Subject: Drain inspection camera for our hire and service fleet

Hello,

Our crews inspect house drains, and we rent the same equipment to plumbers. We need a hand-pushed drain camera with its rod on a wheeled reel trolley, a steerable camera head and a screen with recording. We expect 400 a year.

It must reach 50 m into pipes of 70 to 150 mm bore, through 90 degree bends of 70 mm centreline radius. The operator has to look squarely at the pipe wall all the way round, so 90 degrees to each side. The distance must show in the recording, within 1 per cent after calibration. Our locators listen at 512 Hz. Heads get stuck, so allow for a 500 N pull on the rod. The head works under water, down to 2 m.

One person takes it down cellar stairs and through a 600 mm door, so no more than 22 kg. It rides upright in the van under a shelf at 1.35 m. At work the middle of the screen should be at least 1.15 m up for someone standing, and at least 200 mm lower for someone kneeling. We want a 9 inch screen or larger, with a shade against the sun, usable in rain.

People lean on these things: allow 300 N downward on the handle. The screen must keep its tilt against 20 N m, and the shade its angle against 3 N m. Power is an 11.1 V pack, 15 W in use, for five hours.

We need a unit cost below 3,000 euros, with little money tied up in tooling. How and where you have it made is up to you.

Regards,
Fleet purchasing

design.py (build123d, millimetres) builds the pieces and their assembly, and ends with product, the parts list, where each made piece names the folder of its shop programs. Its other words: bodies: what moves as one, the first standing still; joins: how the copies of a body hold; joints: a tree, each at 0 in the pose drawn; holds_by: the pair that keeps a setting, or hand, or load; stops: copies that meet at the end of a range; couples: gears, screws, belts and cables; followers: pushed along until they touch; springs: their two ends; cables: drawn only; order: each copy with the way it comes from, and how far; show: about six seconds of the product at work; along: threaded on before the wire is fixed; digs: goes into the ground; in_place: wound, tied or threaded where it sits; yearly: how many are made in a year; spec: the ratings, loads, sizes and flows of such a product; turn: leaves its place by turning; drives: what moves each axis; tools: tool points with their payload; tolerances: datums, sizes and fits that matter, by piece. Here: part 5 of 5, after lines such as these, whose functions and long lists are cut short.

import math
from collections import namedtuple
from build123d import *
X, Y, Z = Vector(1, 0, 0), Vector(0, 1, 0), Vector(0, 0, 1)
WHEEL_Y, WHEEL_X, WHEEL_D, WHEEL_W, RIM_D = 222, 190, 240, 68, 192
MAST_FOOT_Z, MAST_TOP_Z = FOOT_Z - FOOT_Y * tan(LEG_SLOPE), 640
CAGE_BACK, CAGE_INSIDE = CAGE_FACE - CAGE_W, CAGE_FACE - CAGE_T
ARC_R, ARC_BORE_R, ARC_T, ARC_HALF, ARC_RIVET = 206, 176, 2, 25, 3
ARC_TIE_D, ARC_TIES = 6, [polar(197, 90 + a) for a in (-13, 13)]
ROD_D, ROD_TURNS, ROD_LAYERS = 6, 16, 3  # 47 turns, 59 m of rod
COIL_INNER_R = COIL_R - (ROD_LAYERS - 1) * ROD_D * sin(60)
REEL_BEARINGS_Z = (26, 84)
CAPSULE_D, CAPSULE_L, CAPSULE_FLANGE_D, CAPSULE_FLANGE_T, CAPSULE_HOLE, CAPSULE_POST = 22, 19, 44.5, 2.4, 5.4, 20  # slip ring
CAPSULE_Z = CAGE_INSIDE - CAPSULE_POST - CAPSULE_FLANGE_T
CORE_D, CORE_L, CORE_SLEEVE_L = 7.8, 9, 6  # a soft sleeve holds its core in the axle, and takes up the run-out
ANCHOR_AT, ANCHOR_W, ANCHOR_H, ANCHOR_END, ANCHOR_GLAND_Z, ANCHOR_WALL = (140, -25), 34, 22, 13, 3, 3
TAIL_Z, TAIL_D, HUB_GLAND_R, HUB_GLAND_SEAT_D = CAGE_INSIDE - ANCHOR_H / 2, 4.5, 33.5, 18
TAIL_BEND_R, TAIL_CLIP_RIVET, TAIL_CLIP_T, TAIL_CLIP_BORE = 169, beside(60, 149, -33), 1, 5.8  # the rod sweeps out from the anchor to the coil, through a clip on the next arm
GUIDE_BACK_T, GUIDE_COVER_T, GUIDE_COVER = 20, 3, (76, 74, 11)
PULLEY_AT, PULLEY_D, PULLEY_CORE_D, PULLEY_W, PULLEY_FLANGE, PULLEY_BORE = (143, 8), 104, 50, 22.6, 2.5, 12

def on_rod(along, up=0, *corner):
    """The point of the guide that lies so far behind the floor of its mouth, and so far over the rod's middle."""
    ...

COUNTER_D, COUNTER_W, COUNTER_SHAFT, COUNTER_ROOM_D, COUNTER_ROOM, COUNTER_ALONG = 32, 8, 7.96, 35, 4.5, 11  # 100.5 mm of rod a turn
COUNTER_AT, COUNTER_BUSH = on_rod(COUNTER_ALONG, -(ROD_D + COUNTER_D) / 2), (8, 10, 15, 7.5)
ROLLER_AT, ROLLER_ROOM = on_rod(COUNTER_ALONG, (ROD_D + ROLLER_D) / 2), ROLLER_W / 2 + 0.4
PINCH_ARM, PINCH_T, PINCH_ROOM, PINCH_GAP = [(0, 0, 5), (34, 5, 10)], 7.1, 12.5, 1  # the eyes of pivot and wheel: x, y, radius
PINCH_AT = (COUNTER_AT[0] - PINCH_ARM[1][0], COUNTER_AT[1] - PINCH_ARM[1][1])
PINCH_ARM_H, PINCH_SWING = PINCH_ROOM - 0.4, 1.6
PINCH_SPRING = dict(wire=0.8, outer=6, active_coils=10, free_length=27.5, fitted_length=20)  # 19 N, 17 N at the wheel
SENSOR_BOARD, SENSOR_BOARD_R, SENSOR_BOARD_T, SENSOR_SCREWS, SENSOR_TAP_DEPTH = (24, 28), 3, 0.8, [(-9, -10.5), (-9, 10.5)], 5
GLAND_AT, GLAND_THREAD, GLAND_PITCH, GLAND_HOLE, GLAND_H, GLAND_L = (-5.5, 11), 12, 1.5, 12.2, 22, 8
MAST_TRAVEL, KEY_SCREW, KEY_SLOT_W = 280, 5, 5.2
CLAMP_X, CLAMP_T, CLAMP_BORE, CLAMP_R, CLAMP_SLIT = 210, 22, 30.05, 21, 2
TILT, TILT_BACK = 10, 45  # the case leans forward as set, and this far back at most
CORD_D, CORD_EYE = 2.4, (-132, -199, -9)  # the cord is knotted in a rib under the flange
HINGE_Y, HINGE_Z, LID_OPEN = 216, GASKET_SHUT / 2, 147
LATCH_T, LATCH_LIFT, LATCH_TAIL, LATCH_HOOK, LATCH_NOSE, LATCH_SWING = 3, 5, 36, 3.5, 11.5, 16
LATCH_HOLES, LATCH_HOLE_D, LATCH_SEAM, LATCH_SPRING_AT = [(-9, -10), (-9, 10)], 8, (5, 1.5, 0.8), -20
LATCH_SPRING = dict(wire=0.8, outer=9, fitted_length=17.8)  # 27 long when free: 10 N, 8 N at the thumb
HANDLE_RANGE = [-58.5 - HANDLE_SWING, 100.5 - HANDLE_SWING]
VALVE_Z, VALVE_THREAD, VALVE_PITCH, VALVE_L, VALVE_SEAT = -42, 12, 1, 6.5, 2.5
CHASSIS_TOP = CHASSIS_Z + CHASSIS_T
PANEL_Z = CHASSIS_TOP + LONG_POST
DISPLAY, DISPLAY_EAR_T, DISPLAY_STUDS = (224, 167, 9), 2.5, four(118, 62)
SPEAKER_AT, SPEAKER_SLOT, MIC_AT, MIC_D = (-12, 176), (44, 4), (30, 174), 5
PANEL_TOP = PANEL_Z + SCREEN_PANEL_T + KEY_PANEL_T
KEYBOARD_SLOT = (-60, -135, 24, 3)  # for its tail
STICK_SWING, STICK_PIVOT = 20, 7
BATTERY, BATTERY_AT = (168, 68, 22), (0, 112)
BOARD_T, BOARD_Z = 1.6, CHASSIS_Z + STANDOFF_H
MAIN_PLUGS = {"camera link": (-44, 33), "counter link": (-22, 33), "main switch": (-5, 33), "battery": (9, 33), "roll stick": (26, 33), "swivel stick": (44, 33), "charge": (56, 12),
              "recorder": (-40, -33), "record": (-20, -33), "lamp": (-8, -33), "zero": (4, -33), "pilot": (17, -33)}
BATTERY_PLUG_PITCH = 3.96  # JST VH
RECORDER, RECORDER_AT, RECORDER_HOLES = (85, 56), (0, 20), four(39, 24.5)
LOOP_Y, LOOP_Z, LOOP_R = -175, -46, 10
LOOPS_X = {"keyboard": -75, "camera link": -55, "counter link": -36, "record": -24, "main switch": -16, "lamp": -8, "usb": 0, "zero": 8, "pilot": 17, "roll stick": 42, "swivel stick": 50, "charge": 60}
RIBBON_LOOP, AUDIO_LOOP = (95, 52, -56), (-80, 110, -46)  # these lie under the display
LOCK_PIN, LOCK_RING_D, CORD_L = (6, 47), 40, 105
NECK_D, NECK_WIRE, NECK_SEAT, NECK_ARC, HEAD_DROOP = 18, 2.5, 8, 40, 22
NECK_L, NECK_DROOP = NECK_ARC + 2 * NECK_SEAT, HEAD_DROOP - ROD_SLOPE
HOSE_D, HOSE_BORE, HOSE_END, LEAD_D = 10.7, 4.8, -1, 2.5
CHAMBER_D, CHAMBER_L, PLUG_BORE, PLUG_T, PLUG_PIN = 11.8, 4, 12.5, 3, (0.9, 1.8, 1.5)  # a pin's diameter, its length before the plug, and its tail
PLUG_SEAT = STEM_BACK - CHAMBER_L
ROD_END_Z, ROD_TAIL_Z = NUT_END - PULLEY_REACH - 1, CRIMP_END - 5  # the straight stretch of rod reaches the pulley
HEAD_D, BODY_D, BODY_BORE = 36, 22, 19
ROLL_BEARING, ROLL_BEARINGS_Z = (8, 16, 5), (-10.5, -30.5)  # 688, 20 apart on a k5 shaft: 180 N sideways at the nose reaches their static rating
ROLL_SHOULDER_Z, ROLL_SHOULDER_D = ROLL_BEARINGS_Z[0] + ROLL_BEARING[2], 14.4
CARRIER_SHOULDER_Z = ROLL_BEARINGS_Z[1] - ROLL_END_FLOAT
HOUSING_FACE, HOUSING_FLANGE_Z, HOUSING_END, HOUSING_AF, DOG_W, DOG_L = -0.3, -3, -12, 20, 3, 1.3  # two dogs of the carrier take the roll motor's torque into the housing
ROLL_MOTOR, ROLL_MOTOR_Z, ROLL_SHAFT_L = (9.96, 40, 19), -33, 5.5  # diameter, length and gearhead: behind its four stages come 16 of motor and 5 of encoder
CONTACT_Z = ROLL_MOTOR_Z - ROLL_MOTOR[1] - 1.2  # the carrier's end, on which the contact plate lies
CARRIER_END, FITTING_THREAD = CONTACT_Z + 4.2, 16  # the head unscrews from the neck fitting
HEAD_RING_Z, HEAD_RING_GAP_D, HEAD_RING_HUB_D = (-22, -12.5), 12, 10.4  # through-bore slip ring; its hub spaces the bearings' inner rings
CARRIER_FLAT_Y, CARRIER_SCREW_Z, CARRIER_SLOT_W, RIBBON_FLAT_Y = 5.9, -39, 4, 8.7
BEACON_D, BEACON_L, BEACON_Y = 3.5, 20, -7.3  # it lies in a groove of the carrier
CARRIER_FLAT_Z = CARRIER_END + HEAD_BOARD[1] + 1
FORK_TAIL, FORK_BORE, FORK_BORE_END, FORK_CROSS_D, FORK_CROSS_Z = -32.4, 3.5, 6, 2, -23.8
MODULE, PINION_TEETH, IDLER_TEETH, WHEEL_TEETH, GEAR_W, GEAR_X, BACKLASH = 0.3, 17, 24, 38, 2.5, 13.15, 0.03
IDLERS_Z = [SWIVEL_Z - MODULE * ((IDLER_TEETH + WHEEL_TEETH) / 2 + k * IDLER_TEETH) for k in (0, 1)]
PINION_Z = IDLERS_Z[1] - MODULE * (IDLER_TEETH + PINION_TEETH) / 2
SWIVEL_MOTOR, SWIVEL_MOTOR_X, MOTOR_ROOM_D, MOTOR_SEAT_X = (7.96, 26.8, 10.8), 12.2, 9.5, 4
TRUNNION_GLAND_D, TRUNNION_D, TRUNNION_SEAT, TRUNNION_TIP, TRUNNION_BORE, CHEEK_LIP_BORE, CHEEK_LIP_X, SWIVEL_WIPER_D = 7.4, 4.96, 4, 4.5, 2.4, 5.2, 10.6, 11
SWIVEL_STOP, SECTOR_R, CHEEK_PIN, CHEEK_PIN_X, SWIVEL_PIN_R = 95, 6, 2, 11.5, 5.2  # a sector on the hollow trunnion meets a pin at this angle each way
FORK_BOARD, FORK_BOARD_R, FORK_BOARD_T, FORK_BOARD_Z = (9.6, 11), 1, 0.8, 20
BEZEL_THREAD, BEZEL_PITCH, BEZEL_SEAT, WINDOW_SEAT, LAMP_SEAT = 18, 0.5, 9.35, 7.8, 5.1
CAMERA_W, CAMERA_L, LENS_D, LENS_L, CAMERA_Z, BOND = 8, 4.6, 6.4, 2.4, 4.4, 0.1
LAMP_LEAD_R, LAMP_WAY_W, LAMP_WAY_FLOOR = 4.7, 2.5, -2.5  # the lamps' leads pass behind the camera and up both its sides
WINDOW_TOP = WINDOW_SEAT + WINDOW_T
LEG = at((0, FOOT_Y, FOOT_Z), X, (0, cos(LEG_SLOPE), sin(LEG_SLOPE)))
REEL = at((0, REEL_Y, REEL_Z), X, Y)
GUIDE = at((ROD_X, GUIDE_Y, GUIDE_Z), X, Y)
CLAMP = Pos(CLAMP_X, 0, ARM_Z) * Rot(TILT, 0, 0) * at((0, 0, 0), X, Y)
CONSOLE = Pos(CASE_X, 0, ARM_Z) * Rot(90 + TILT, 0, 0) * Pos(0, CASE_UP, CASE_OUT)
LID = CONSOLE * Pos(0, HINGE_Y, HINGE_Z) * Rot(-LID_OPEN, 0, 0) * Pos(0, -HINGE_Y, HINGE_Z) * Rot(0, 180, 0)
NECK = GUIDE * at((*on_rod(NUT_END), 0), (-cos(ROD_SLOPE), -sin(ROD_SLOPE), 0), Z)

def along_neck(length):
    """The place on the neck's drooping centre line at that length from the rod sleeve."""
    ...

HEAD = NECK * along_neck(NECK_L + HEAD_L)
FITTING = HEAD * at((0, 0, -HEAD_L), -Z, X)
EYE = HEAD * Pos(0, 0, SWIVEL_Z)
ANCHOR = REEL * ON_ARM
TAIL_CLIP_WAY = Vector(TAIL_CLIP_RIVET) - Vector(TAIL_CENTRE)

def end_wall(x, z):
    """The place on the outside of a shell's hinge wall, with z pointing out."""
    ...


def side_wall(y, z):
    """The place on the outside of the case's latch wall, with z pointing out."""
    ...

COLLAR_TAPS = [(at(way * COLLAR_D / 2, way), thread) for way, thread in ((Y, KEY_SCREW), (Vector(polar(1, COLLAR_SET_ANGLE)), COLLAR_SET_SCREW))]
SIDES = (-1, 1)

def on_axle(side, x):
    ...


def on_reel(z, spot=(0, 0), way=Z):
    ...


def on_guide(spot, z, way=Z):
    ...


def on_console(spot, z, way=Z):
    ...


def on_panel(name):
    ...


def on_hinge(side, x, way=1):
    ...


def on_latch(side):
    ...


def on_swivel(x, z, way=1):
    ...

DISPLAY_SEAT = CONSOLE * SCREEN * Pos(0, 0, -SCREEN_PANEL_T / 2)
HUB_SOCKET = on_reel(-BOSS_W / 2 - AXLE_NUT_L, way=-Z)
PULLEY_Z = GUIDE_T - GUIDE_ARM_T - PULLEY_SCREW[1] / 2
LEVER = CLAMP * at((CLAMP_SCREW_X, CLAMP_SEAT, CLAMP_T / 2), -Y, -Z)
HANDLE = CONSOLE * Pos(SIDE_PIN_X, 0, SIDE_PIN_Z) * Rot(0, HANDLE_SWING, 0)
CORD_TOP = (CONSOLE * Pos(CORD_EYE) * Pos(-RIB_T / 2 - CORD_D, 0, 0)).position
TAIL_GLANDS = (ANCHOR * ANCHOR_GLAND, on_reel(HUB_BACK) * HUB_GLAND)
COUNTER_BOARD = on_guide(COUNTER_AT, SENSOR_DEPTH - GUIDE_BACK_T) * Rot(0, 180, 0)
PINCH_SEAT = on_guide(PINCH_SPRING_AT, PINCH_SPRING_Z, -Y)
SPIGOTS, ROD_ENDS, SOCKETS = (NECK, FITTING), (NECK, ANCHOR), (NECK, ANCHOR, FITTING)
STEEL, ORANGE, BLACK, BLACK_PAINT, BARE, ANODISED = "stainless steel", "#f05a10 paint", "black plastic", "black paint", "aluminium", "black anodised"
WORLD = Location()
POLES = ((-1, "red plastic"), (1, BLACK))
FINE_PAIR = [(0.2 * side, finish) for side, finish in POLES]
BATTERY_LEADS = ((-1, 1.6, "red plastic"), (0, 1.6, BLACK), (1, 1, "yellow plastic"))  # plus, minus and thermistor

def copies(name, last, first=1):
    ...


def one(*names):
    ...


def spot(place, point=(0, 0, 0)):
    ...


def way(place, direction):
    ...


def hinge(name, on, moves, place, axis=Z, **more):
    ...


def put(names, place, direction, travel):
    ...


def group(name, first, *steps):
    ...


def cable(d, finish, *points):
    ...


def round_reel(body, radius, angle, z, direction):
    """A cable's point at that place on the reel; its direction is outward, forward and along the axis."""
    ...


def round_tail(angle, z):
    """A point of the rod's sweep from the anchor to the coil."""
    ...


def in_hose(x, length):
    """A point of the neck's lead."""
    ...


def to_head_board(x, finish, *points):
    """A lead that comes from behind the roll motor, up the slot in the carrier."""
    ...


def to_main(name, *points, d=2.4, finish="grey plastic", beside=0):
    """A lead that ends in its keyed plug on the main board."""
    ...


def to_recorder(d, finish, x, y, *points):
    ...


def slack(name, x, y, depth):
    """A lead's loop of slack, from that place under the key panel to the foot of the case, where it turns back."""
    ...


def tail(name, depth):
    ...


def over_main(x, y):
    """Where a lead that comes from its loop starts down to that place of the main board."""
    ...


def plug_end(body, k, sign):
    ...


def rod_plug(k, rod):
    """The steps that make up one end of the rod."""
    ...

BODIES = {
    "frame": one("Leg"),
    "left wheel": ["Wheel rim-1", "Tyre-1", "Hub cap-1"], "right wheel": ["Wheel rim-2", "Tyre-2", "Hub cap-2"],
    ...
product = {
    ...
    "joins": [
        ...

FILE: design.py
        *[[f"Contact plug-{k}", seat, "glue"] for k, seat in enumerate(one("Rod sleeve", "Rod anchor", "Neck fitting"), 1)],
        *[[f"Hose stem-{k}", seat, "glue"] for k, seat in enumerate(one("Rod sleeve", "Neck fitting"), 1)],
        *[[f"{a}-1", f"{b}-1", "glue"] for a, b in (
            ("Seal sleeve", "Fork"), ("Brake pad", "Brake plunger"), ("Counter magnet", "Counter wheel"), ("Battery pad", "Battery strap"), ("Speaker", "Screen panel"), ("Microphone", "Screen panel"),
            ("Keyboard", "Key panel"), ("Key panel", "Screen panel"), ("Panel seal", "Screen panel"), ("Display gasket", "Screen panel"),
            ("Beacon", "Motor carrier"), ("Head board", "Motor carrier"), ("Head slip ring rotor", "Fork"), ("Swivel motor", "Fork"), ("Fork board", "Fork"), ("Swivel magnet", "Trunnion"),
            ("Pinion", "Swivel motor shaft"), ("Lamp board", "Camera ball"), ("Camera", "Camera ball"), ("Lens hood", "Camera"))],
        ["Rod coil-1", "Cage-1", "linked"], ["Collar-1", "Lower mast-1", "clamp"],
    ],

    "joints": [
        hinge("left wheel", "frame", "left wheel", on_axle(-1, WHEEL_X), -Z), hinge("right wheel", "frame", "right wheel", on_axle(1, WHEEL_X)),
        hinge("reel", "frame", "reel", on_reel(sum(REEL_BEARINGS_Z) / 2), holds_by=["Brake pad-1", "Hub-1"]),
        hinge("pulley", "frame", "pulley", on_guide(PULLEY_AT, PULLEY_Z)), hinge("pinch roller", "frame", "pinch roller", on_guide(ROLLER_AT, 0)),
        hinge("pinch", "frame", "pinch arm", on_guide(PINCH_AT, -PINCH_ROOM / 2), range=[-PINCH_SWING, PINCH_SWING]), hinge("counter", "pinch arm", "counter", on_guide(COUNTER_AT, -PINCH_ROOM / 2)),
        # Rod tail, Rod coil, Rod end and the first two cables are one rod, which always runs through the guide. Its anchor in the cage ends the travel
        {"name": "feed", "type": "slide", "on": "frame", "moves": "rod", "at": spot(GUIDE, (*on_rod(COUNTER_ALONG), 0)), "axis": way(NECK, Z), "range": [0, 59000]},
        # The neck bends 90 degrees every way, along its whole length
        hinge("neck", "rod", "head", NECK * along_neck(NECK_L / 2), X, range=[-90 - NECK_DROOP, 90 - NECK_DROOP], flexes="Neck hose-1"),
        hinge("roll", "head", "fork", HEAD * Pos(0, 0, ROLL_BEARINGS_Z[0])), hinge("swivel", "fork", "ball", EYE, X, range=[-SWIVEL_STOP, SWIVEL_STOP]),
        *[hinge(name, "fork", name, on_swivel(GEAR_X, z)) for name, z in zip(("front idler", "rear idler"), IDLERS_Z)], hinge("swivel motor", "fork", "pinion", on_swivel(SWIVEL_MOTOR_X, PINION_Z)),
        {"name": "mast", "type": "slide", "on": "frame", "moves": "mast", "at": [0, 0, MAST_TOP_Z], "axis": [0, 0, 1], "range": [-MAST_TRAVEL, 0], "holds_by": ["Mast liner-1", "Upper mast-1"]},
        hinge("tilt", "mast", "console", CLAMP * Pos(0, 0, CLAMP_T / 2), range=[-TILT - TILT_BACK, 0], holds_by=["Tilt clamp-1", "Side arm-1"]),
        hinge("lid", "console", "lid", on_hinge(1, 0), range=[0, LID_OPEN], holds_by=["Friction washer-2", "Hinge lug-4"], after={"lower latch": 10, "upper latch": 10}),
        hinge("lower latch", "console", "lower latch", on_latch(-1), -Y, range=[0, LATCH_SWING]), hinge("upper latch", "console", "upper latch", on_latch(1), -Y, range=[0, LATCH_SWING]),
        hinge("handle", "console", "handle", HANDLE, Y, range=HANDLE_RANGE, holds_by="hand"),
        # The sticks go back to the middle by springs of their own
        *[{"name": name, "type": "ball", "on": "console", "moves": name, "at": spot(on_panel(name), (0, 0, STICK_PIVOT)), "axis": way(CONSOLE, Z), "range": [-STICK_SWING, STICK_SWING], "holds_by": "hand"}
          for name in ("roll stick", "swivel stick")],
        # The pin hangs free on its cord, which reaches the hole in the lowest knuckles
        {"name": "lock pin", "type": "cord", "on": "console", "moves": "lock pin", "at": list(CORD_TOP), "axis": [0, 0, -1], "range": [-20, 0], "holds_by": "hand"},
    ],
    "stops": [
        {"joint": "feed", "at": 0, "between": ["Rod nut-1", "Guide body-1"]},
        *[{"joint": "swivel", "at": end, "between": ["Trunnion-1", "Swivel stop pin-1"]} for end in (-SWIVEL_STOP, SWIVEL_STOP)],
        *[{"joint": "mast", "at": end, "between": ["Upper mast-1", "Key screw-1"]} for end in (-MAST_TRAVEL, 0)],
        *[{"joint": "tilt", "at": end, "between": ["Tilt clamp-1", "Stop pin-1"]} for end in (-TILT - TILT_BACK, 0)],
        *[{"joint": "handle", "at": end, "between": ["Handle-1", "Case-1"]} for end in HANDLE_RANGE],
        {"joint": "lid", "at": 0, "between": ["Lid-1", "Hinge lug-2"]}, {"joint": "lid", "at": LID_OPEN, "between": ["Lid gasket-1", "Case-1"]},
    ],
    "couples": [
        # The rod itself turns the reel. The ratio is that of the inner layer, and falls by 5% as the reel empties
        {"follows": "reel", "drive": "feed", "ratio": math.degrees(1 / COIL_INNER_R), "cable": True},
        *[{"follows": joint, "drive": "feed", "between": [wheel, "Rod end-1"], "friction": True} for joint, wheel in (("counter", "Counter wheel-1"), ("pinch roller", "Pinch roller-1"), ("pulley", "Pulley-1"))],
        {"follows": "front idler", "drive": "swivel", "ratio": -WHEEL_TEETH / IDLER_TEETH, "between": ["Idler-1", "Swivel wheel-1"]},
        {"follows": "rear idler", "drive": "front idler", "ratio": -1, "between": ["Idler-2", "Idler-1"]},
        {"follows": "swivel motor", "drive": "rear idler", "ratio": -IDLER_TEETH / PINION_TEETH, "between": ["Pinion-1", "Idler-2"]},
    ],
    "followers": [{"joint": "pinch", "between": ["Counter wheel-1", "Rod end-1"], "toward": 1}],
    "drives": [
        {"joint": "roll", "by": ["Roll motor-1", "Roll motor shaft-1"], "rated": 0.1, "peak": 0.15, "speed": 30, "brake": False},
        {"joint": "swivel", "by": ["Swivel motor-1", "Swivel motor shaft-1"], "rated": 0.05, "peak": 0.08, "speed": 30, "brake": False},
    ],
    # Neck and head are pushed down into a buried drain
    "digs": [copy for body in ("rod", "head", "fork", "pinion", "front idler", "rear idler", "ball") for copy in BODIES[body]],
    "tools": [{"on": "Window-1", "at": spot(EYE, (0, 0, WINDOW_TOP)), "payload_kg": 0}],
    "springs": [
        {"copy": "Neck spring-1", "from": ["rod", spot(NECK)], "to": ["head", spot(FITTING)]},
        {"copy": "Pinch spring-1", "from": ["pinch arm", spot(PINCH_SEAT)], "to": ["frame", spot(PINCH_SEAT, (0, 0, PINCH_SPRING["fitted_length"]))]},
        *[{"copy": f"Latch spring-{k}", "from": [body, spot(on_latch(side), (LATCH_SPRING_AT, 0, LATCH_LIFT))], "to": ["console", spot(on_latch(side), (LATCH_SPRING_AT, 0, LATCH_LIFT - LATCH_SPRING["fitted_length"]))]}
          for k, side, body in ((1, -1, "lower latch"), (2, 1, "upper latch"))],
    ],
    # Rails: 11.1 V, 2 A from the battery through the main board's 3 A fuse and the main switch, for recorder, display, pilot lamp and rod; the rod's share through a 0.75 A resettable fuse.
    #   The rod has two conductors for each pole, 4.5 ohm out and back, and leaves the head 6.2 V from an empty battery. The video has the coax to itself, and the main board takes it as a difference to its screen.
    #   19 V, 1.2 A from a mains adapter to the charger on the main board, which gives the battery 1.5 A up to 12.6 V while its thermistor reads 0 to 40 C.
    #   5 V, 0.1 A on the main board for its controller, joysticks and, through a 0.05 A resettable fuse, the counter. 5 V, 0.7 A on the head board for motors, sensors, camera and lamps.
    # Roll motor and encoder: bridge A of the head board, by a ribbon in the body. Swivel motor: bridge B, through the head slip ring and the fork's shaft.
    # Fork board: I2C of the head board, by the same way. It reads the ball's angle from the swivel magnet and the roll from gravity, so neither is lost when the roll's clutch slips or the ball is knocked round.
    # Camera and lamps: through the head slip ring, the fork's shaft and the hollow trunnion. Beacon: 5 V of the head board.
    # Head board: neck lead, rod and tail lead, with spring pins on a contact plate before each, then hub slip ring and camera link. Counter sensor: counter link. There are no brakes; the main switch cuts both drives.
    # A lead of many cores is drawn as one cable, a ribbon and the neck's lead as their two halves, and the plugs inside the console not at all
    "cables": [
        cable(ROD_D, BLACK, round_reel("reel", COIL_INNER_R - ROD_D, -184, 103, Y), round_reel("frame", 176, -125, 80, (-0.12, 1, -0.18)), round_reel("frame", 156, -55, 33, (0, 1, -0.25)),
              round_reel("frame", 166, 0, -8, (0.14, 1, -0.25)), round_reel("frame", 191, 48, -40, (0.15, 1, -0.15)), ("frame", NECK, (0, 0, ROD_END_Z - 2), Z), ("rod", NECK, (0, 0, ROD_END_Z), Z)),
        cable(ROD_D, BLACK, round_tail(0, TAIL_Z), round_tail(TAIL_CLIP_WAY.get_angle(X), CAGE_INSIDE - TAIL_CLIP_BORE / 2 - TAIL_CLIP_T), *[round_tail(angle, CAGE_INSIDE - ARC_T - 4) for angle in (65, 100)]),
        *[cable(4, "black rubber", ("reel", REEL, (x, y, CAGE_INSIDE + 1), -Z), ("reel", REEL, (x, y, CAGE_INSIDE - ARC_T - 1), -Z)) for x, y in ARC_TIES],  # the ends of the tie, which goes round the first turn
        cable(TAIL_D, BLACK, *[("reel", place, (0, 0, z), side * Z) for place, side in zip(TAIL_GLANDS, (1, -1)) for z in (-GLAND_L - 4, GLAND_H)[::side]]),
        *[cable(1, finish, ("reel", ANCHOR, (ANCHOR_W / 2 - GLAND_L - 4, side / 2, ANCHOR_GLAND_Z), -X), ("reel", ANCHOR, (0, side / 2, PLUG_SEAT + PLUG_PIN[2]), -Z)) for side, finish in POLES],
        *[cable(1, finish, ("reel", REEL, (HUB_GLAND_R - GLAND_L - 4, side / 2, TAIL_Z), -X), ("reel", REEL, (CAPSULE_D / 2 + 3, side / 2, CAGE_INSIDE - 5), (-1, 0, 1.5)),
                ("reel", REEL, (CAPSULE_D / 2 - 3, side / 2, CAGE_INSIDE - 1.5), -X), ("reel", REEL, (2, side / 2, CAPSULE_Z + CAPSULE_L), (-1, 0, -1))) for side, finish in POLES],
        cable(3, "grey plastic", ("frame", REEL, (0, 0, CAPSULE_Z - CORE_L), -Z), ("frame", HUB_SOCKET, (0, 0, -10), Z)),
        cable(5, BLACK, plug_end("console", 0, 1), ("mast", WORLD, (-88, -112, 1052), (-0.55, 0, -1)), ("mast", WORLD, (-154, -108, 920), (0, 0, -1)), ("frame", WORLD, (-122, -75, 705), (0.25, 0.22, -1)),
              ("frame", WORLD, (-80, -35, 580), (0.08, 0.08, -1)), plug_end("frame", 2, -1)),
        cable(4.5, BLACK, plug_end("console", 1, 1), ("console", CONSOLE, (-150, -118, 24), (-0.8, -1, -0.2)), ("mast", WORLD, (-56, -62, 1020), (0, 0.1, -1)), ("frame", WORLD, (-68, -30, 710), (-0.05, 0.1, -1)),
              ("frame", WORLD, (-95, -15, 560), (-0.4, -0.4, -1)), ("frame", WORLD, (-138, -115, 525), (-0.1, -1, 0.2)), ("frame", on_guide(GLAND_AT, -GUIDE_BACK_T - GUIDE_COVER_T), (0, 0, -22), Z),
              ("frame", on_guide(GLAND_AT, -GUIDE_BACK_T - GUIDE_COVER_T), (0, 0, 5), Z)),
        cable(0.8, "grey plastic", ("frame", on_guide(GLAND_AT, -GUIDE_BACK_T), (0, 0, 4), Z), ("frame", on_guide(GLAND_AT, -GUIDE_BACK_T), (0, -4, 5.8), -Y),
              ("frame", on_guide(GLAND_AT, -GUIDE_BACK_T), (2, -11, 4.8), (1, -1, 0)), ("frame", COUNTER_BOARD, (SENSOR_BOARD[0] / 2 - 1, 0, 2.2), -X)),
        cable(CORD_D, "grey rubber", ("console", WORLD, CORD_TOP, -Z), ("lock pin", WORLD, CORD_TOP - Z * CORD_L, -Z)),
        *[cable(LEAD_D / 2, finish, *[in_hose(side * LEAD_D / 4, length) for length in (PLUG_SEAT + PLUG_PIN[2], NECK_SEAT, 0.4 * NECK_L, 0.6 * NECK_L, NECK_L - NECK_SEAT, NECK_L - PLUG_SEAT - PLUG_PIN[2])])
          for side, finish in POLES],
        *[to_head_board(x, finish, ((x, 3, CONTACT_Z + 0.2), (0, 1, 0.2))) for x, finish in FINE_PAIR],
        *[to_head_board(x + 1, finish, ((x + 1, 2, ROLL_MOTOR_Z - ROLL_MOTOR[1]), (0, 1, -1)), ((x + 1, 4.2, CONTACT_Z + 0.6), Y)) for x, finish in FINE_PAIR],
        *[to_head_board(x - 1, finish, ((x - 1, BEACON_Y + 0.6, CARRIER_END + 0.5), (0, 1, -1)), ((x - 1, -5.4, CONTACT_Z + 1.7), -Z), ((x - 1, -4.2, CONTACT_Z + 0.6), Y), ((x - 1, 4.2, CONTACT_Z + 0.6), Y))
          for x, finish in FINE_PAIR],
        *[cable(0.3, finish, *[("head", HEAD, (x, y, z), Z) for y, z in ((CARRIER_FLAT_Y + 1.1, CARRIER_FLAT_Z - 5), (RIBBON_FLAT_Y + 0.4, CARRIER_FLAT_Z - 0.5), (RIBBON_FLAT_Y + 0.4, HEAD_RING_Z[0] - 3), (RIBBON_FLAT_Y - 0.3, HEAD_RING_Z[0]))])
          for x, finish in FINE_PAIR],
        *[cable(0.3, finish, *[("fork", HEAD, (x, y, z), direction) for x, z, direction in (
            (-HEAD_RING_HUB_D / 2, FORK_CROSS_Z, X), (-2.6, FORK_CROSS_Z, X), (0, FORK_CROSS_Z + 3, Z), (0, 2.5, Z), (-2.6, PINION_Z - 4.3, -X), (-13.5, PINION_Z - 4.3, -X), (-15.2, PINION_Z - 2.6, Z), (-15.2, PINION_Z + 3.5, Z),
            (-14, FORK_BOARD_Z - 4, Z))])
          for y, finish in FINE_PAIR],
        *[cable(0.3, finish, ("fork", HEAD, (-14, y, FORK_BOARD_Z + 1), Z), ("fork", EYE, (-15.3, y, -7), (-0.4, 0, 1)), ("fork", EYE, (-16.1, y, -4.5), Z), ("fork", EYE, (-16.1, y, -1.2), Z), ("fork", EYE, (-14.8, y, 0), X),
                ("ball", EYE, (-TRUNNION_TIP - 1, y, -0.5), X), ("ball", EYE, (-2, y, -1.4), X), ("ball", EYE, (0, y, CAMERA_Z - CAMERA_L), Z)) for y, finish in FINE_PAIR],
        *[cable(0.3, finish, ("ball", EYE, (0, side * 0.2, CAMERA_Z - CAMERA_L), -Z), ("ball", EYE, (0, side * 2.5, -1.6), side * Y), ("ball", EYE, (0, side * LAMP_LEAD_R, 0.5), Z),
                ("ball", EYE, (0, side * LAMP_LEAD_R, LAMP_SEAT + BOND), Z)) for side, finish in POLES],  # the lamps' leads part from the camera's behind it
        *[cable(0.3, finish, ("fork", HEAD, (-14, y + 1, FORK_BOARD_Z - 4), -Z), ("fork", HEAD, (-15.2, y + 1, PINION_Z + 3.5), -Z), ("fork", HEAD, (SWIVEL_MOTOR_X - SWIVEL_MOTOR[1], y + 1, PINION_Z), (1, 0, -1)))
          for y, finish in FINE_PAIR],
        *[to_main(name, *tail(name, depth), over_main(*MAIN_PLUGS[name]))
          for name, depth in (("camera link", 10), ("counter link", 10), ("main switch", 24), ("record", 18), ("lamp", 18), ("zero", 18), ("roll stick", 26), ("swivel stick", 26), ("pilot", 18), ("charge", 13))],
        *[to_main("battery", ("console", on_console(BATTERY_AT, CHASSIS_TOP), (62 + 6 * k, -BATTERY[1] / 2, 11), -Y), ("console", CONSOLE, (58 + 4 * k, -20, -68), -Y),
                  ("console", CONSOLE, (24 + 2 * k, -60 - 2 * k, -58), (-1, -1, 0)), d=d, finish=finish, beside=k * BATTERY_PLUG_PITCH) for k, d, finish in BATTERY_LEADS],
        to_main("recorder", ("console", CONSOLE, (RECORDER_AT[0] - 20, RECORDER_AT[1] - 26, BOARD_Z + 4), -Y), ("console", CONSOLE, (-30, -50, -64), -Y), ("console", CONSOLE, (-38, -115, -58), -Y)),
        cable(3, "grey plastic", *tail("usb", 24), ("console", CONSOLE, (LOOPS_X["usb"], -75, LOOP_Z - LOOP_R), Y), ("console", CONSOLE, (RECORDER_AT[0], RECORDER_AT[1] - 26, BOARD_Z + 4), Y)),
        cable(0.3, "grey plastic", ("console", CONSOLE, (*KEYBOARD_SLOT[:2], PANEL_TOP), -Z), *slack("keyboard", *KEYBOARD_SLOT[:2], 5), ("console", CONSOLE, (LOOPS_X["keyboard"], -65, BOARD_Z), Y),
              ("console", CONSOLE, (RECORDER_AT[0] + 20, RECORDER_AT[1] - 26, BOARD_Z + 4), Y)),
        to_recorder(0.5, "grey plastic", 14, 23, ("console", DISPLAY_SEAT, (14, -10, -DISPLAY[2]), -Z), ("console", DISPLAY_SEAT, (20, -10, -DISPLAY[2] - 6), X), ("console", CONSOLE, RIBBON_LOOP, (0, -1, -1)),
                    ("console", CONSOLE, (RECORDER_AT[0] + 20, RECORDER_AT[1] + 23, BOARD_Z + 13), -X)),
        *[to_recorder(1, finish, x + side, 23, ("console", on_console(place, PANEL_Z), (2 * side, 0, -depth), -Z), ("console", CONSOLE, (x + side, 136 - x - side, -38), (-1, -0.6, -0.2)),
                      ("console", CONSOLE * Pos(AUDIO_LOOP), (x + side, 0, 0), -Y), ("console", CONSOLE, (x + side - 15, 55, -58), (1, -0.8, -0.2)))
          for place, depth, x in ((SPEAKER_AT, 8, -17), (MIC_AT, 4.5, -11)) for side, finish in POLES],
    ],
    "order": [
        {"put": one("Leg")},
        put(one("Foot tube"), LEG, -X, 60), put(one("Axle tube"), LEG, X, 60), put(one("Lower mast"), WORLD, Z, 60),
        group("boss", one("Reel boss"), put(["Weld pin-1"], WORLD, Y, 20)), put(["@boss"], WORLD, -Y, 40), group("saddle", one("Guide saddle"), put(["Weld pin-2"], WORLD, X, 20)), put(["@saddle"], WORLD, -X, 40),
        *[put([f"Axle bush-{k}"], WORLD, side * X, 40) for k, side in enumerate(SIDES, 1)],
        put(one("Wheel axle"), WORLD, X, 420),
        *[put(names, WORLD, side * X, 130) for k, side in enumerate(SIDES, 1) for names in ([f"Foot cap-{k}"], [f"Wheel washer-{k}"], [f"Wheel rim-{k}", f"Tyre-{k}"], [f"Wheel washer-{k + 2}"])],
        put(copies("Wheel clip", 2), WORLD, -Y, 30), *[put([f"Hub cap-{k}"], WORLD, side * X, 20) for k, side in enumerate(SIDES, 1)],

        group("guide back", one("Guide back"), put(one("Counter board"), GUIDE, -Z, 20), put(copies("Sensor screw", 2), GUIDE, -Z, 20), put(one("Sensor seal"), GUIDE, -Z, 10)),
        group("guide body", one("Guide body"), put(one("Pinch pivot", "Roller pin"), GUIDE, -Z, 30), put(one("Pinch roller"), GUIDE, -Z, 20),
              group("pinch arm", one("Pinch arm"), put(one("Counter bush"), GUIDE, Z, 20), group("counter", one("Counter wheel"), put(one("Counter magnet"), GUIDE, -Z, 10)), put(["@counter"], GUIDE, Z, 20)),
              put(["@pinch arm"], GUIDE, -Z, 30)),
        put(["@guide body"], GUIDE, -Z, 40), put(copies("Guide bolt", 2), GUIDE, -Z, 30), put(["@guide back"], GUIDE, -Z, 40),
        group("guide cover", one("Guide cover"), put(one("Gland"), GUIDE, -Z, 20), put(one("Gland nut"), GUIDE, Z, 20)), put(["@guide cover"], GUIDE, -Z, 20), put(copies("Guide screw", 4), GUIDE, -Z, 50),
        put(one("Pinch spring"), GUIDE, -Y, 35), put(one("Pinch screw"), GUIDE, -Y, 20),
        group("pulley", one("Pulley"), put(["Pulley bush-1"], GUIDE, -Z, 20), put(["Pulley bush-2"], GUIDE, Z, 20)), put(["@pulley"], GUIDE, -Z, 40), put(one("Pulley screw"), GUIDE, -Z, 50),
        {"put": one("Pulley nut"), "path": [[6, 0, 0], [0, -60, 0]]},

        put(one("Brake seat"), REEL, Z, 50), put(one("Brake spring"), REEL, Z, 50), group("brake", one("Brake plunger"), put(one("Brake pad"), REEL, Z, 10)), put(["@brake"], REEL, Z, 30),
        group("reel", one("Hub"), put(["Reel bearing inner-1", "Reel bearing outer-1"], REEL, Z, 120), put(one("Stub axle"), REEL, -Z, 100), put(one("Bearing spacer"), REEL, Z, 110),
              put(["Reel bearing inner-2", "Reel bearing outer-2"], REEL, Z, 60), put(one("Axle circlip"), REEL, Z, 50), put(one("Hub circlip"), REEL, Z, 50),
              group("cage", one("Cage"), put(copies("Anchor stud", 2), REEL, Z, 35), {"put": one("Arc plate"), "path": [[-10, 0, 0], [0, 0, -80], [-120, 0, 0]]}, put(one("Tail clip"), REEL, -Z, 110), put(copies("Arc rivet", 3), REEL, Z, 20), put(one("Rear ring"), REEL, -Z, 20),
                    put(copies("Ring rivet", 12), REEL, -Z, 20), put(copies("Slip ring post", 3), REEL, -Z, 110), put(copies("Screw seal", 3), REEL, Z, 10), put(copies("Slip ring screw", 6, 4), REEL, Z, 20),
                    put(one("Hub slip ring body", "Hub slip ring core"), REEL, -Z, 110), put(copies("Slip ring screw", 3), REEL, -Z, 100),
                    group("anchor", one("Rod anchor"), put(["Tail gland-1"], TAIL_GLANDS[0], Z, 15), put(["Contact plug-2"], ANCHOR, -Z, 25), rod_plug(2, "Rod tail"), put(["@rod tail"], ANCHOR, -Z, 20)),
                    put(["@anchor"], REEL, -Z, 110), put(copies("Anchor nut", 2), REEL, -Z, 90)),
              # The tail lead is drawn through the hub's gland and joined to the slip ring's wires before the cage goes on; their slack coils round the capsule
              put(one("Core sleeve"), REEL, Z, 40), put(["Tail gland-2"], TAIL_GLANDS[1], Z, 15), put(one("Hub seal"), REEL, Z, 10), put(["@cage"], REEL, Z, 130), put(copies("Hub screw", 6), REEL, Z, 20),
              {"put": one("Rod coil"), "in_place": "wound"}, put(one("Hub cover"), REEL, Z, 20), put(copies("Cover screw", 6), REEL, -Z, 130)),
        put(["@reel"], REEL, Z, 80), put(one("Axle nut"), REEL, -Z, 30), put(["Link socket-2"], REEL, -Z, 20), put(one("Brake knob"), REEL, -Z, 50),

        # The slip ring's leads are drawn through the shaft and soldered while the cheeks are open; the head board is wired before the body goes over it
        group("head", one("Fork"), put(one("Seal sleeve"), HEAD, -Z, 40), group("clutch", one("Clutch hub"), put(one("Clutch ring"), HEAD, -Z, 10)), put(["@clutch"], HEAD, -Z, 10),
              put(copies("Idler pin", 2), HEAD, X, 10), put(one("Swivel stop pin"), HEAD, -X, 10), put(one("Swivel motor", "Swivel motor shaft"), HEAD, -X, 35), put(one("Fork board"), HEAD, -X, 10),
              group("ball", one("Camera ball"), *[put(one(name), HEAD, Z, 20) for name in ("Camera", "Lamp board", "Lens hood", "Window", "Window seal", "Bezel")],
                    *[put([f"Swivel wiper-{k}"], HEAD, side * X, 10) for k, side in enumerate(SIDES, 1)]),
              put(["@ball"], HEAD, Z, 35), *[put([f"{name}-{k}"], HEAD, side * X, 10) for k, side in enumerate(SIDES, 1) for name in ("Swivel seal", "Trunnion bush")],
              put(one("Swivel wheel"), HEAD, X, 15), *[put(one(name), HEAD, -X, 15) for name in ("Trunnion", "Swivel magnet", "Lead liner")], *[put([copy], HEAD, X, 10) for copy in ("Idler-1", "Idler-2", "Pinion-1")],
              group("housing", one("Bearing housing"), put(one("Roll seal"), HEAD, Z, 10), put(one("Roll wiper"), HEAD, Z, 10), put(one("Body seal"), HEAD, -Z, 15), put(["Roll bearing inner-1", "Roll bearing outer-1"], HEAD, -Z, 15)),
              put(["@housing"], HEAD, -Z, 40), put(one("Head slip ring stator", "Head slip ring rotor"), HEAD, -Z, 30),
              *[put(names, HEAD, side * X, 10) for k, side in enumerate(SIDES, 1) for names in ([f"Cheek seal-{k}"], [f"Cheek cover-{k}"], copies("Cheek screw", 4 * k, 4 * k - 3))],
              put(["Roll bearing inner-2", "Roll bearing outer-2"], HEAD, -Z, 15), put(one("Fork circlip"), HEAD, -Z, 10),
              group("carrier", one("Motor carrier"), put(one("Roll motor", "Roll motor shaft"), HEAD, -Z, 50), put(one("Motor screw"), HEAD, X, 10), put(one("Head board"), HEAD, Y, 10), put(one("Beacon"), HEAD, -Y, 10),
                    put(["Contact plate-3"], HEAD, -Z, 10)),
              put(["@carrier"], HEAD, -Z, 30), put(one("Head body"), HEAD, -Z, 80)),
        # Once both stems are in, the lead is drawn through the hose and soldered to both plugs
        group("neck", one("Neck hose"), {"put": one("Neck spring"), "along": "Neck hose-1"}, put(one("Rod sleeve"), NECK, -Z, 15), put(one("Neck fitting"), FITTING, -Z, 15),
              *[put([f"Hose stem-{k}"], place, -Z, 30) for k, place in enumerate(SPIGOTS, 1)], put(["Contact plug-1"], NECK, -Z, 25), put(["Contact plug-3"], FITTING, -Z, 15),
              put(one("Fitting seal"), FITTING, -Z, 15), rod_plug(1, "Rod end"), put(["@rod end"], NECK, -Z, 20)),
        put(["@neck"], NECK, Z, 170), put(["@head"], HEAD, Z, 15),

        put(one("Collar"), WORLD, Z, 40),
        group("mast", one("Upper mast"), put(one("Side arm"), WORLD, X, 30), put(one("Arm plug"), WORLD, X, 30), put(one("Mast plug"), WORLD, Z, 30), put(one("Grip"), WORLD, X, 220), put(one("Stop pin"), WORLD, Z, 50),
              put(one("Gas spring body", "Gas spring rod"), WORLD, -Z, 480), put(one("Mast liner"), WORLD, -Z, 140), put(one("Spring foot"), WORLD, -Z, 20)),
        put(["@mast"], WORLD, Z, 460), put(one("Spring foot screw"), WORLD, Y, 20), put(one("Key screw"), WORLD, Y, 30), put(one("Collar screw"), COLLAR_TAPS[1][0], Z, 15),
        put(one("Mast lever spacer"), WORLD, Y, 20), put(one("Mast lever stud", "Mast lever"), WORLD, Y, 40),

        put(one("Tilt clamp"), WORLD, X, 40), put(one("Lever stud", "Lever"), LEVER, Z, 45), put(one("End cap"), WORLD, X, 20), put(one("End screw"), WORLD, X, 30),
        put(one("Cradle"), CONSOLE, Y, 20), put(copies("Shelf screw", 2), CONSOLE, Y, 25),

        group("case", one("Case"), put(copies("Latch spring", 2), CONSOLE, X, 30), put(copies("Latch", 2), CONSOLE, X, 30), put(one("Type plate"), CONSOLE, X, 30), put(copies("Plate rivet", 2), CONSOLE, X, 30),
              *[put(one(name), CONSOLE * side_wall(0, VALVE_Z), Z, 40) for name in ("Vent seal", "Vent valve")], put(one("Handle"), CONSOLE, X, 30),
              put(["Side pin-1"], CONSOLE, -Y, 160), put(["Side pin-2"], CONSOLE, Y, 160), put(copies("Hinge lug", 2), CONSOLE, Y, 30),
              *[put(copies(name, count), CONSOLE * end_wall(0, 0), -Z, 20) for name, count in (("Lug plate", 4), ("Lug screw", 8))],
              group("insert", one("Chassis"), put(copies("Strap nut", 2), CONSOLE, -Z, 10), put(copies("Standoff", 10), CONSOLE, -Z, 15), put(copies("Battery buffer", 2), CONSOLE, Z, 15),
                    put(one("Main board", "Recorder", "Battery"), CONSOLE, Z, 20), put(copies("Board screw", 8), CONSOLE, Z, 20), group("strap", one("Battery strap"), put(one("Battery pad"), CONSOLE, -Z, 30)),
                    put(["@strap"], CONSOLE, Z, 30), put(copies("Strap screw", 2), CONSOLE, Z, 30), put([*copies("Long post", 6), *copies("Short post", 2)], CONSOLE, Z, 20), put(copies("Post screw", 8), CONSOLE, -Z, 20),
                    put(copies("Case spacer", 4), CONSOLE, -Z, 15), put(copies("Spacer nut", 4), CONSOLE, Z, 15), put(copies("Spacer seal", 4), CONSOLE, -Z, 10)),
              put(["@insert"], CONSOLE, Z, 110)),
        put(["@case"], CONSOLE, Z, 110), put(copies("Cradle screw", 4), CONSOLE, -Z, 30),
        group("panel", one("Screen panel"), put(copies("Display stud", 4), DISPLAY_SEAT, Z, 20), put(one("Display gasket"), DISPLAY_SEAT, -Z, 20), put(one("Display"), DISPLAY_SEAT, -Z, 20),
              put(copies("Display nut", 4), DISPLAY_SEAT, -Z, 20), put(one("Speaker", "Microphone"), CONSOLE, -Z, 20), put(one("Panel seal"), CONSOLE, -Z, 60), put(one("Key panel"), CONSOLE, Z, 10), put(one("Keyboard"), CONSOLE, Z, 10),
              put([*one("Main switch", "Record button", "USB socket", "Pilot lamp", "Charge socket", "Link socket", "Counter socket"), *copies("Push button", 2)], CONSOLE, Z, 35),
              put(one("Roll stick base", "Roll stick"), CONSOLE, Z, 35), put(one("Swivel stick base", "Swivel stick"), CONSOLE, Z, 35),
              put([*one("Panel nut M22"), *copies("Panel nut M16", 5), *copies("Panel nut M12", 3), *copies("Panel nut M8", 2)], CONSOLE, -Z, 35)),
        put(["@panel"], CONSOLE, Z, 70), put([*copies("Screen panel screw", 4), *copies("Key panel screw", 2)], CONSOLE, Z, 70),
        group("lid", one("Lid"), put(copies("Lid clip", 2), LID, Z, 60), put(copies("Clip rivet", 4), LID, -Z, 20), put(one("Lid gasket"), LID, Z, 15), put(copies("Hinge lug", 4, 3), LID, Y, 30),
              *[put(names, LID * end_wall(0, 0), -Z, 20) for names in (copies("Lug plate", 6, 5), copies("Lug screw", 12, 9))]),
        {**put(["@lid"], CONSOLE, (0, 1, 1), 60), "turn": {"at": spot(on_hinge(1, 0)), "axis": [1, 0, 0], "angle": LID_OPEN - 90}}, put(copies("Friction washer", 2), CONSOLE, Z, 30),
        *[put([copy], CONSOLE, side * sign * X, 70) for k, side in enumerate(SIDES, 1)
          for copy, sign in ((f"Hinge washer-{k}", 1), (f"Disc spring-{k}", 1), (f"Disc spring-{k + 2}", 1), (f"Hinge bolt-{k}", 1), (f"Hinge nut-{k}", -1))],
        put(one("Link plug", "Counter plug"), CONSOLE, Z, 20), put(["Link plug-2"], REEL, -Z, 20), put(one("Lock pin"), WORLD, -Y, 40),
    ],
    "show": [
        {"move": {"tilt": -30, "mast": -60}, "seconds": 1.2},
        {"light": True, "seconds": 0.3},
        {"move": {"feed": 300}, "seconds": 1.6},
        {"move": {"neck": -HEAD_DROOP, "swivel": 80, "swivel stick.tilt": 18}, "seconds": 1},
        {"move": {"roll": 360, "swivel stick.tilt": 0, "roll stick.lean": 18}, "seconds": 1.4},
        {"move": {"feed": 0, "neck": 0, "swivel": 0, "roll stick.lean": 0}, "seconds": 1.2},
        {"move": {"tilt": 0, "mast": 0, "lid": 80}, "seconds": 1},
    ],
    # The two shoulders that set the roll's end float are held from the faces on which housing and carrier meet
    "tolerances": {name: {"datums": [[0, -(ROLL_BEARING[1] + BODY_BORE) / 4, HOUSING_END], [0, -ROLL_BEARING[1] / 2, seat + ROLL_BEARING[2] / 2]],
                          "features": [{"at": [0, -(ROLL_BEARING[1] + ROLL_SHOULDER_D) / 4, shoulder], "place": 0.05}]}
                   for name, seat, shoulder in zip(("Bearing housing", "Motor carrier"), ROLL_BEARINGS_Z, (ROLL_SHOULDER_Z, CARRIER_SHOULDER_Z))},
    "spec": {
        "grams": 20400,
        "volts": 11.1, "watts": 15, "run_hours": 5,
        "loads": [{"on": "Grip-1", "newtons": 300, "way": [0, 0, -1]}, {"joint": "tilt", "newton_metres": 20}, {"joint": "lid", "newton_metres": 3}],
    },
}
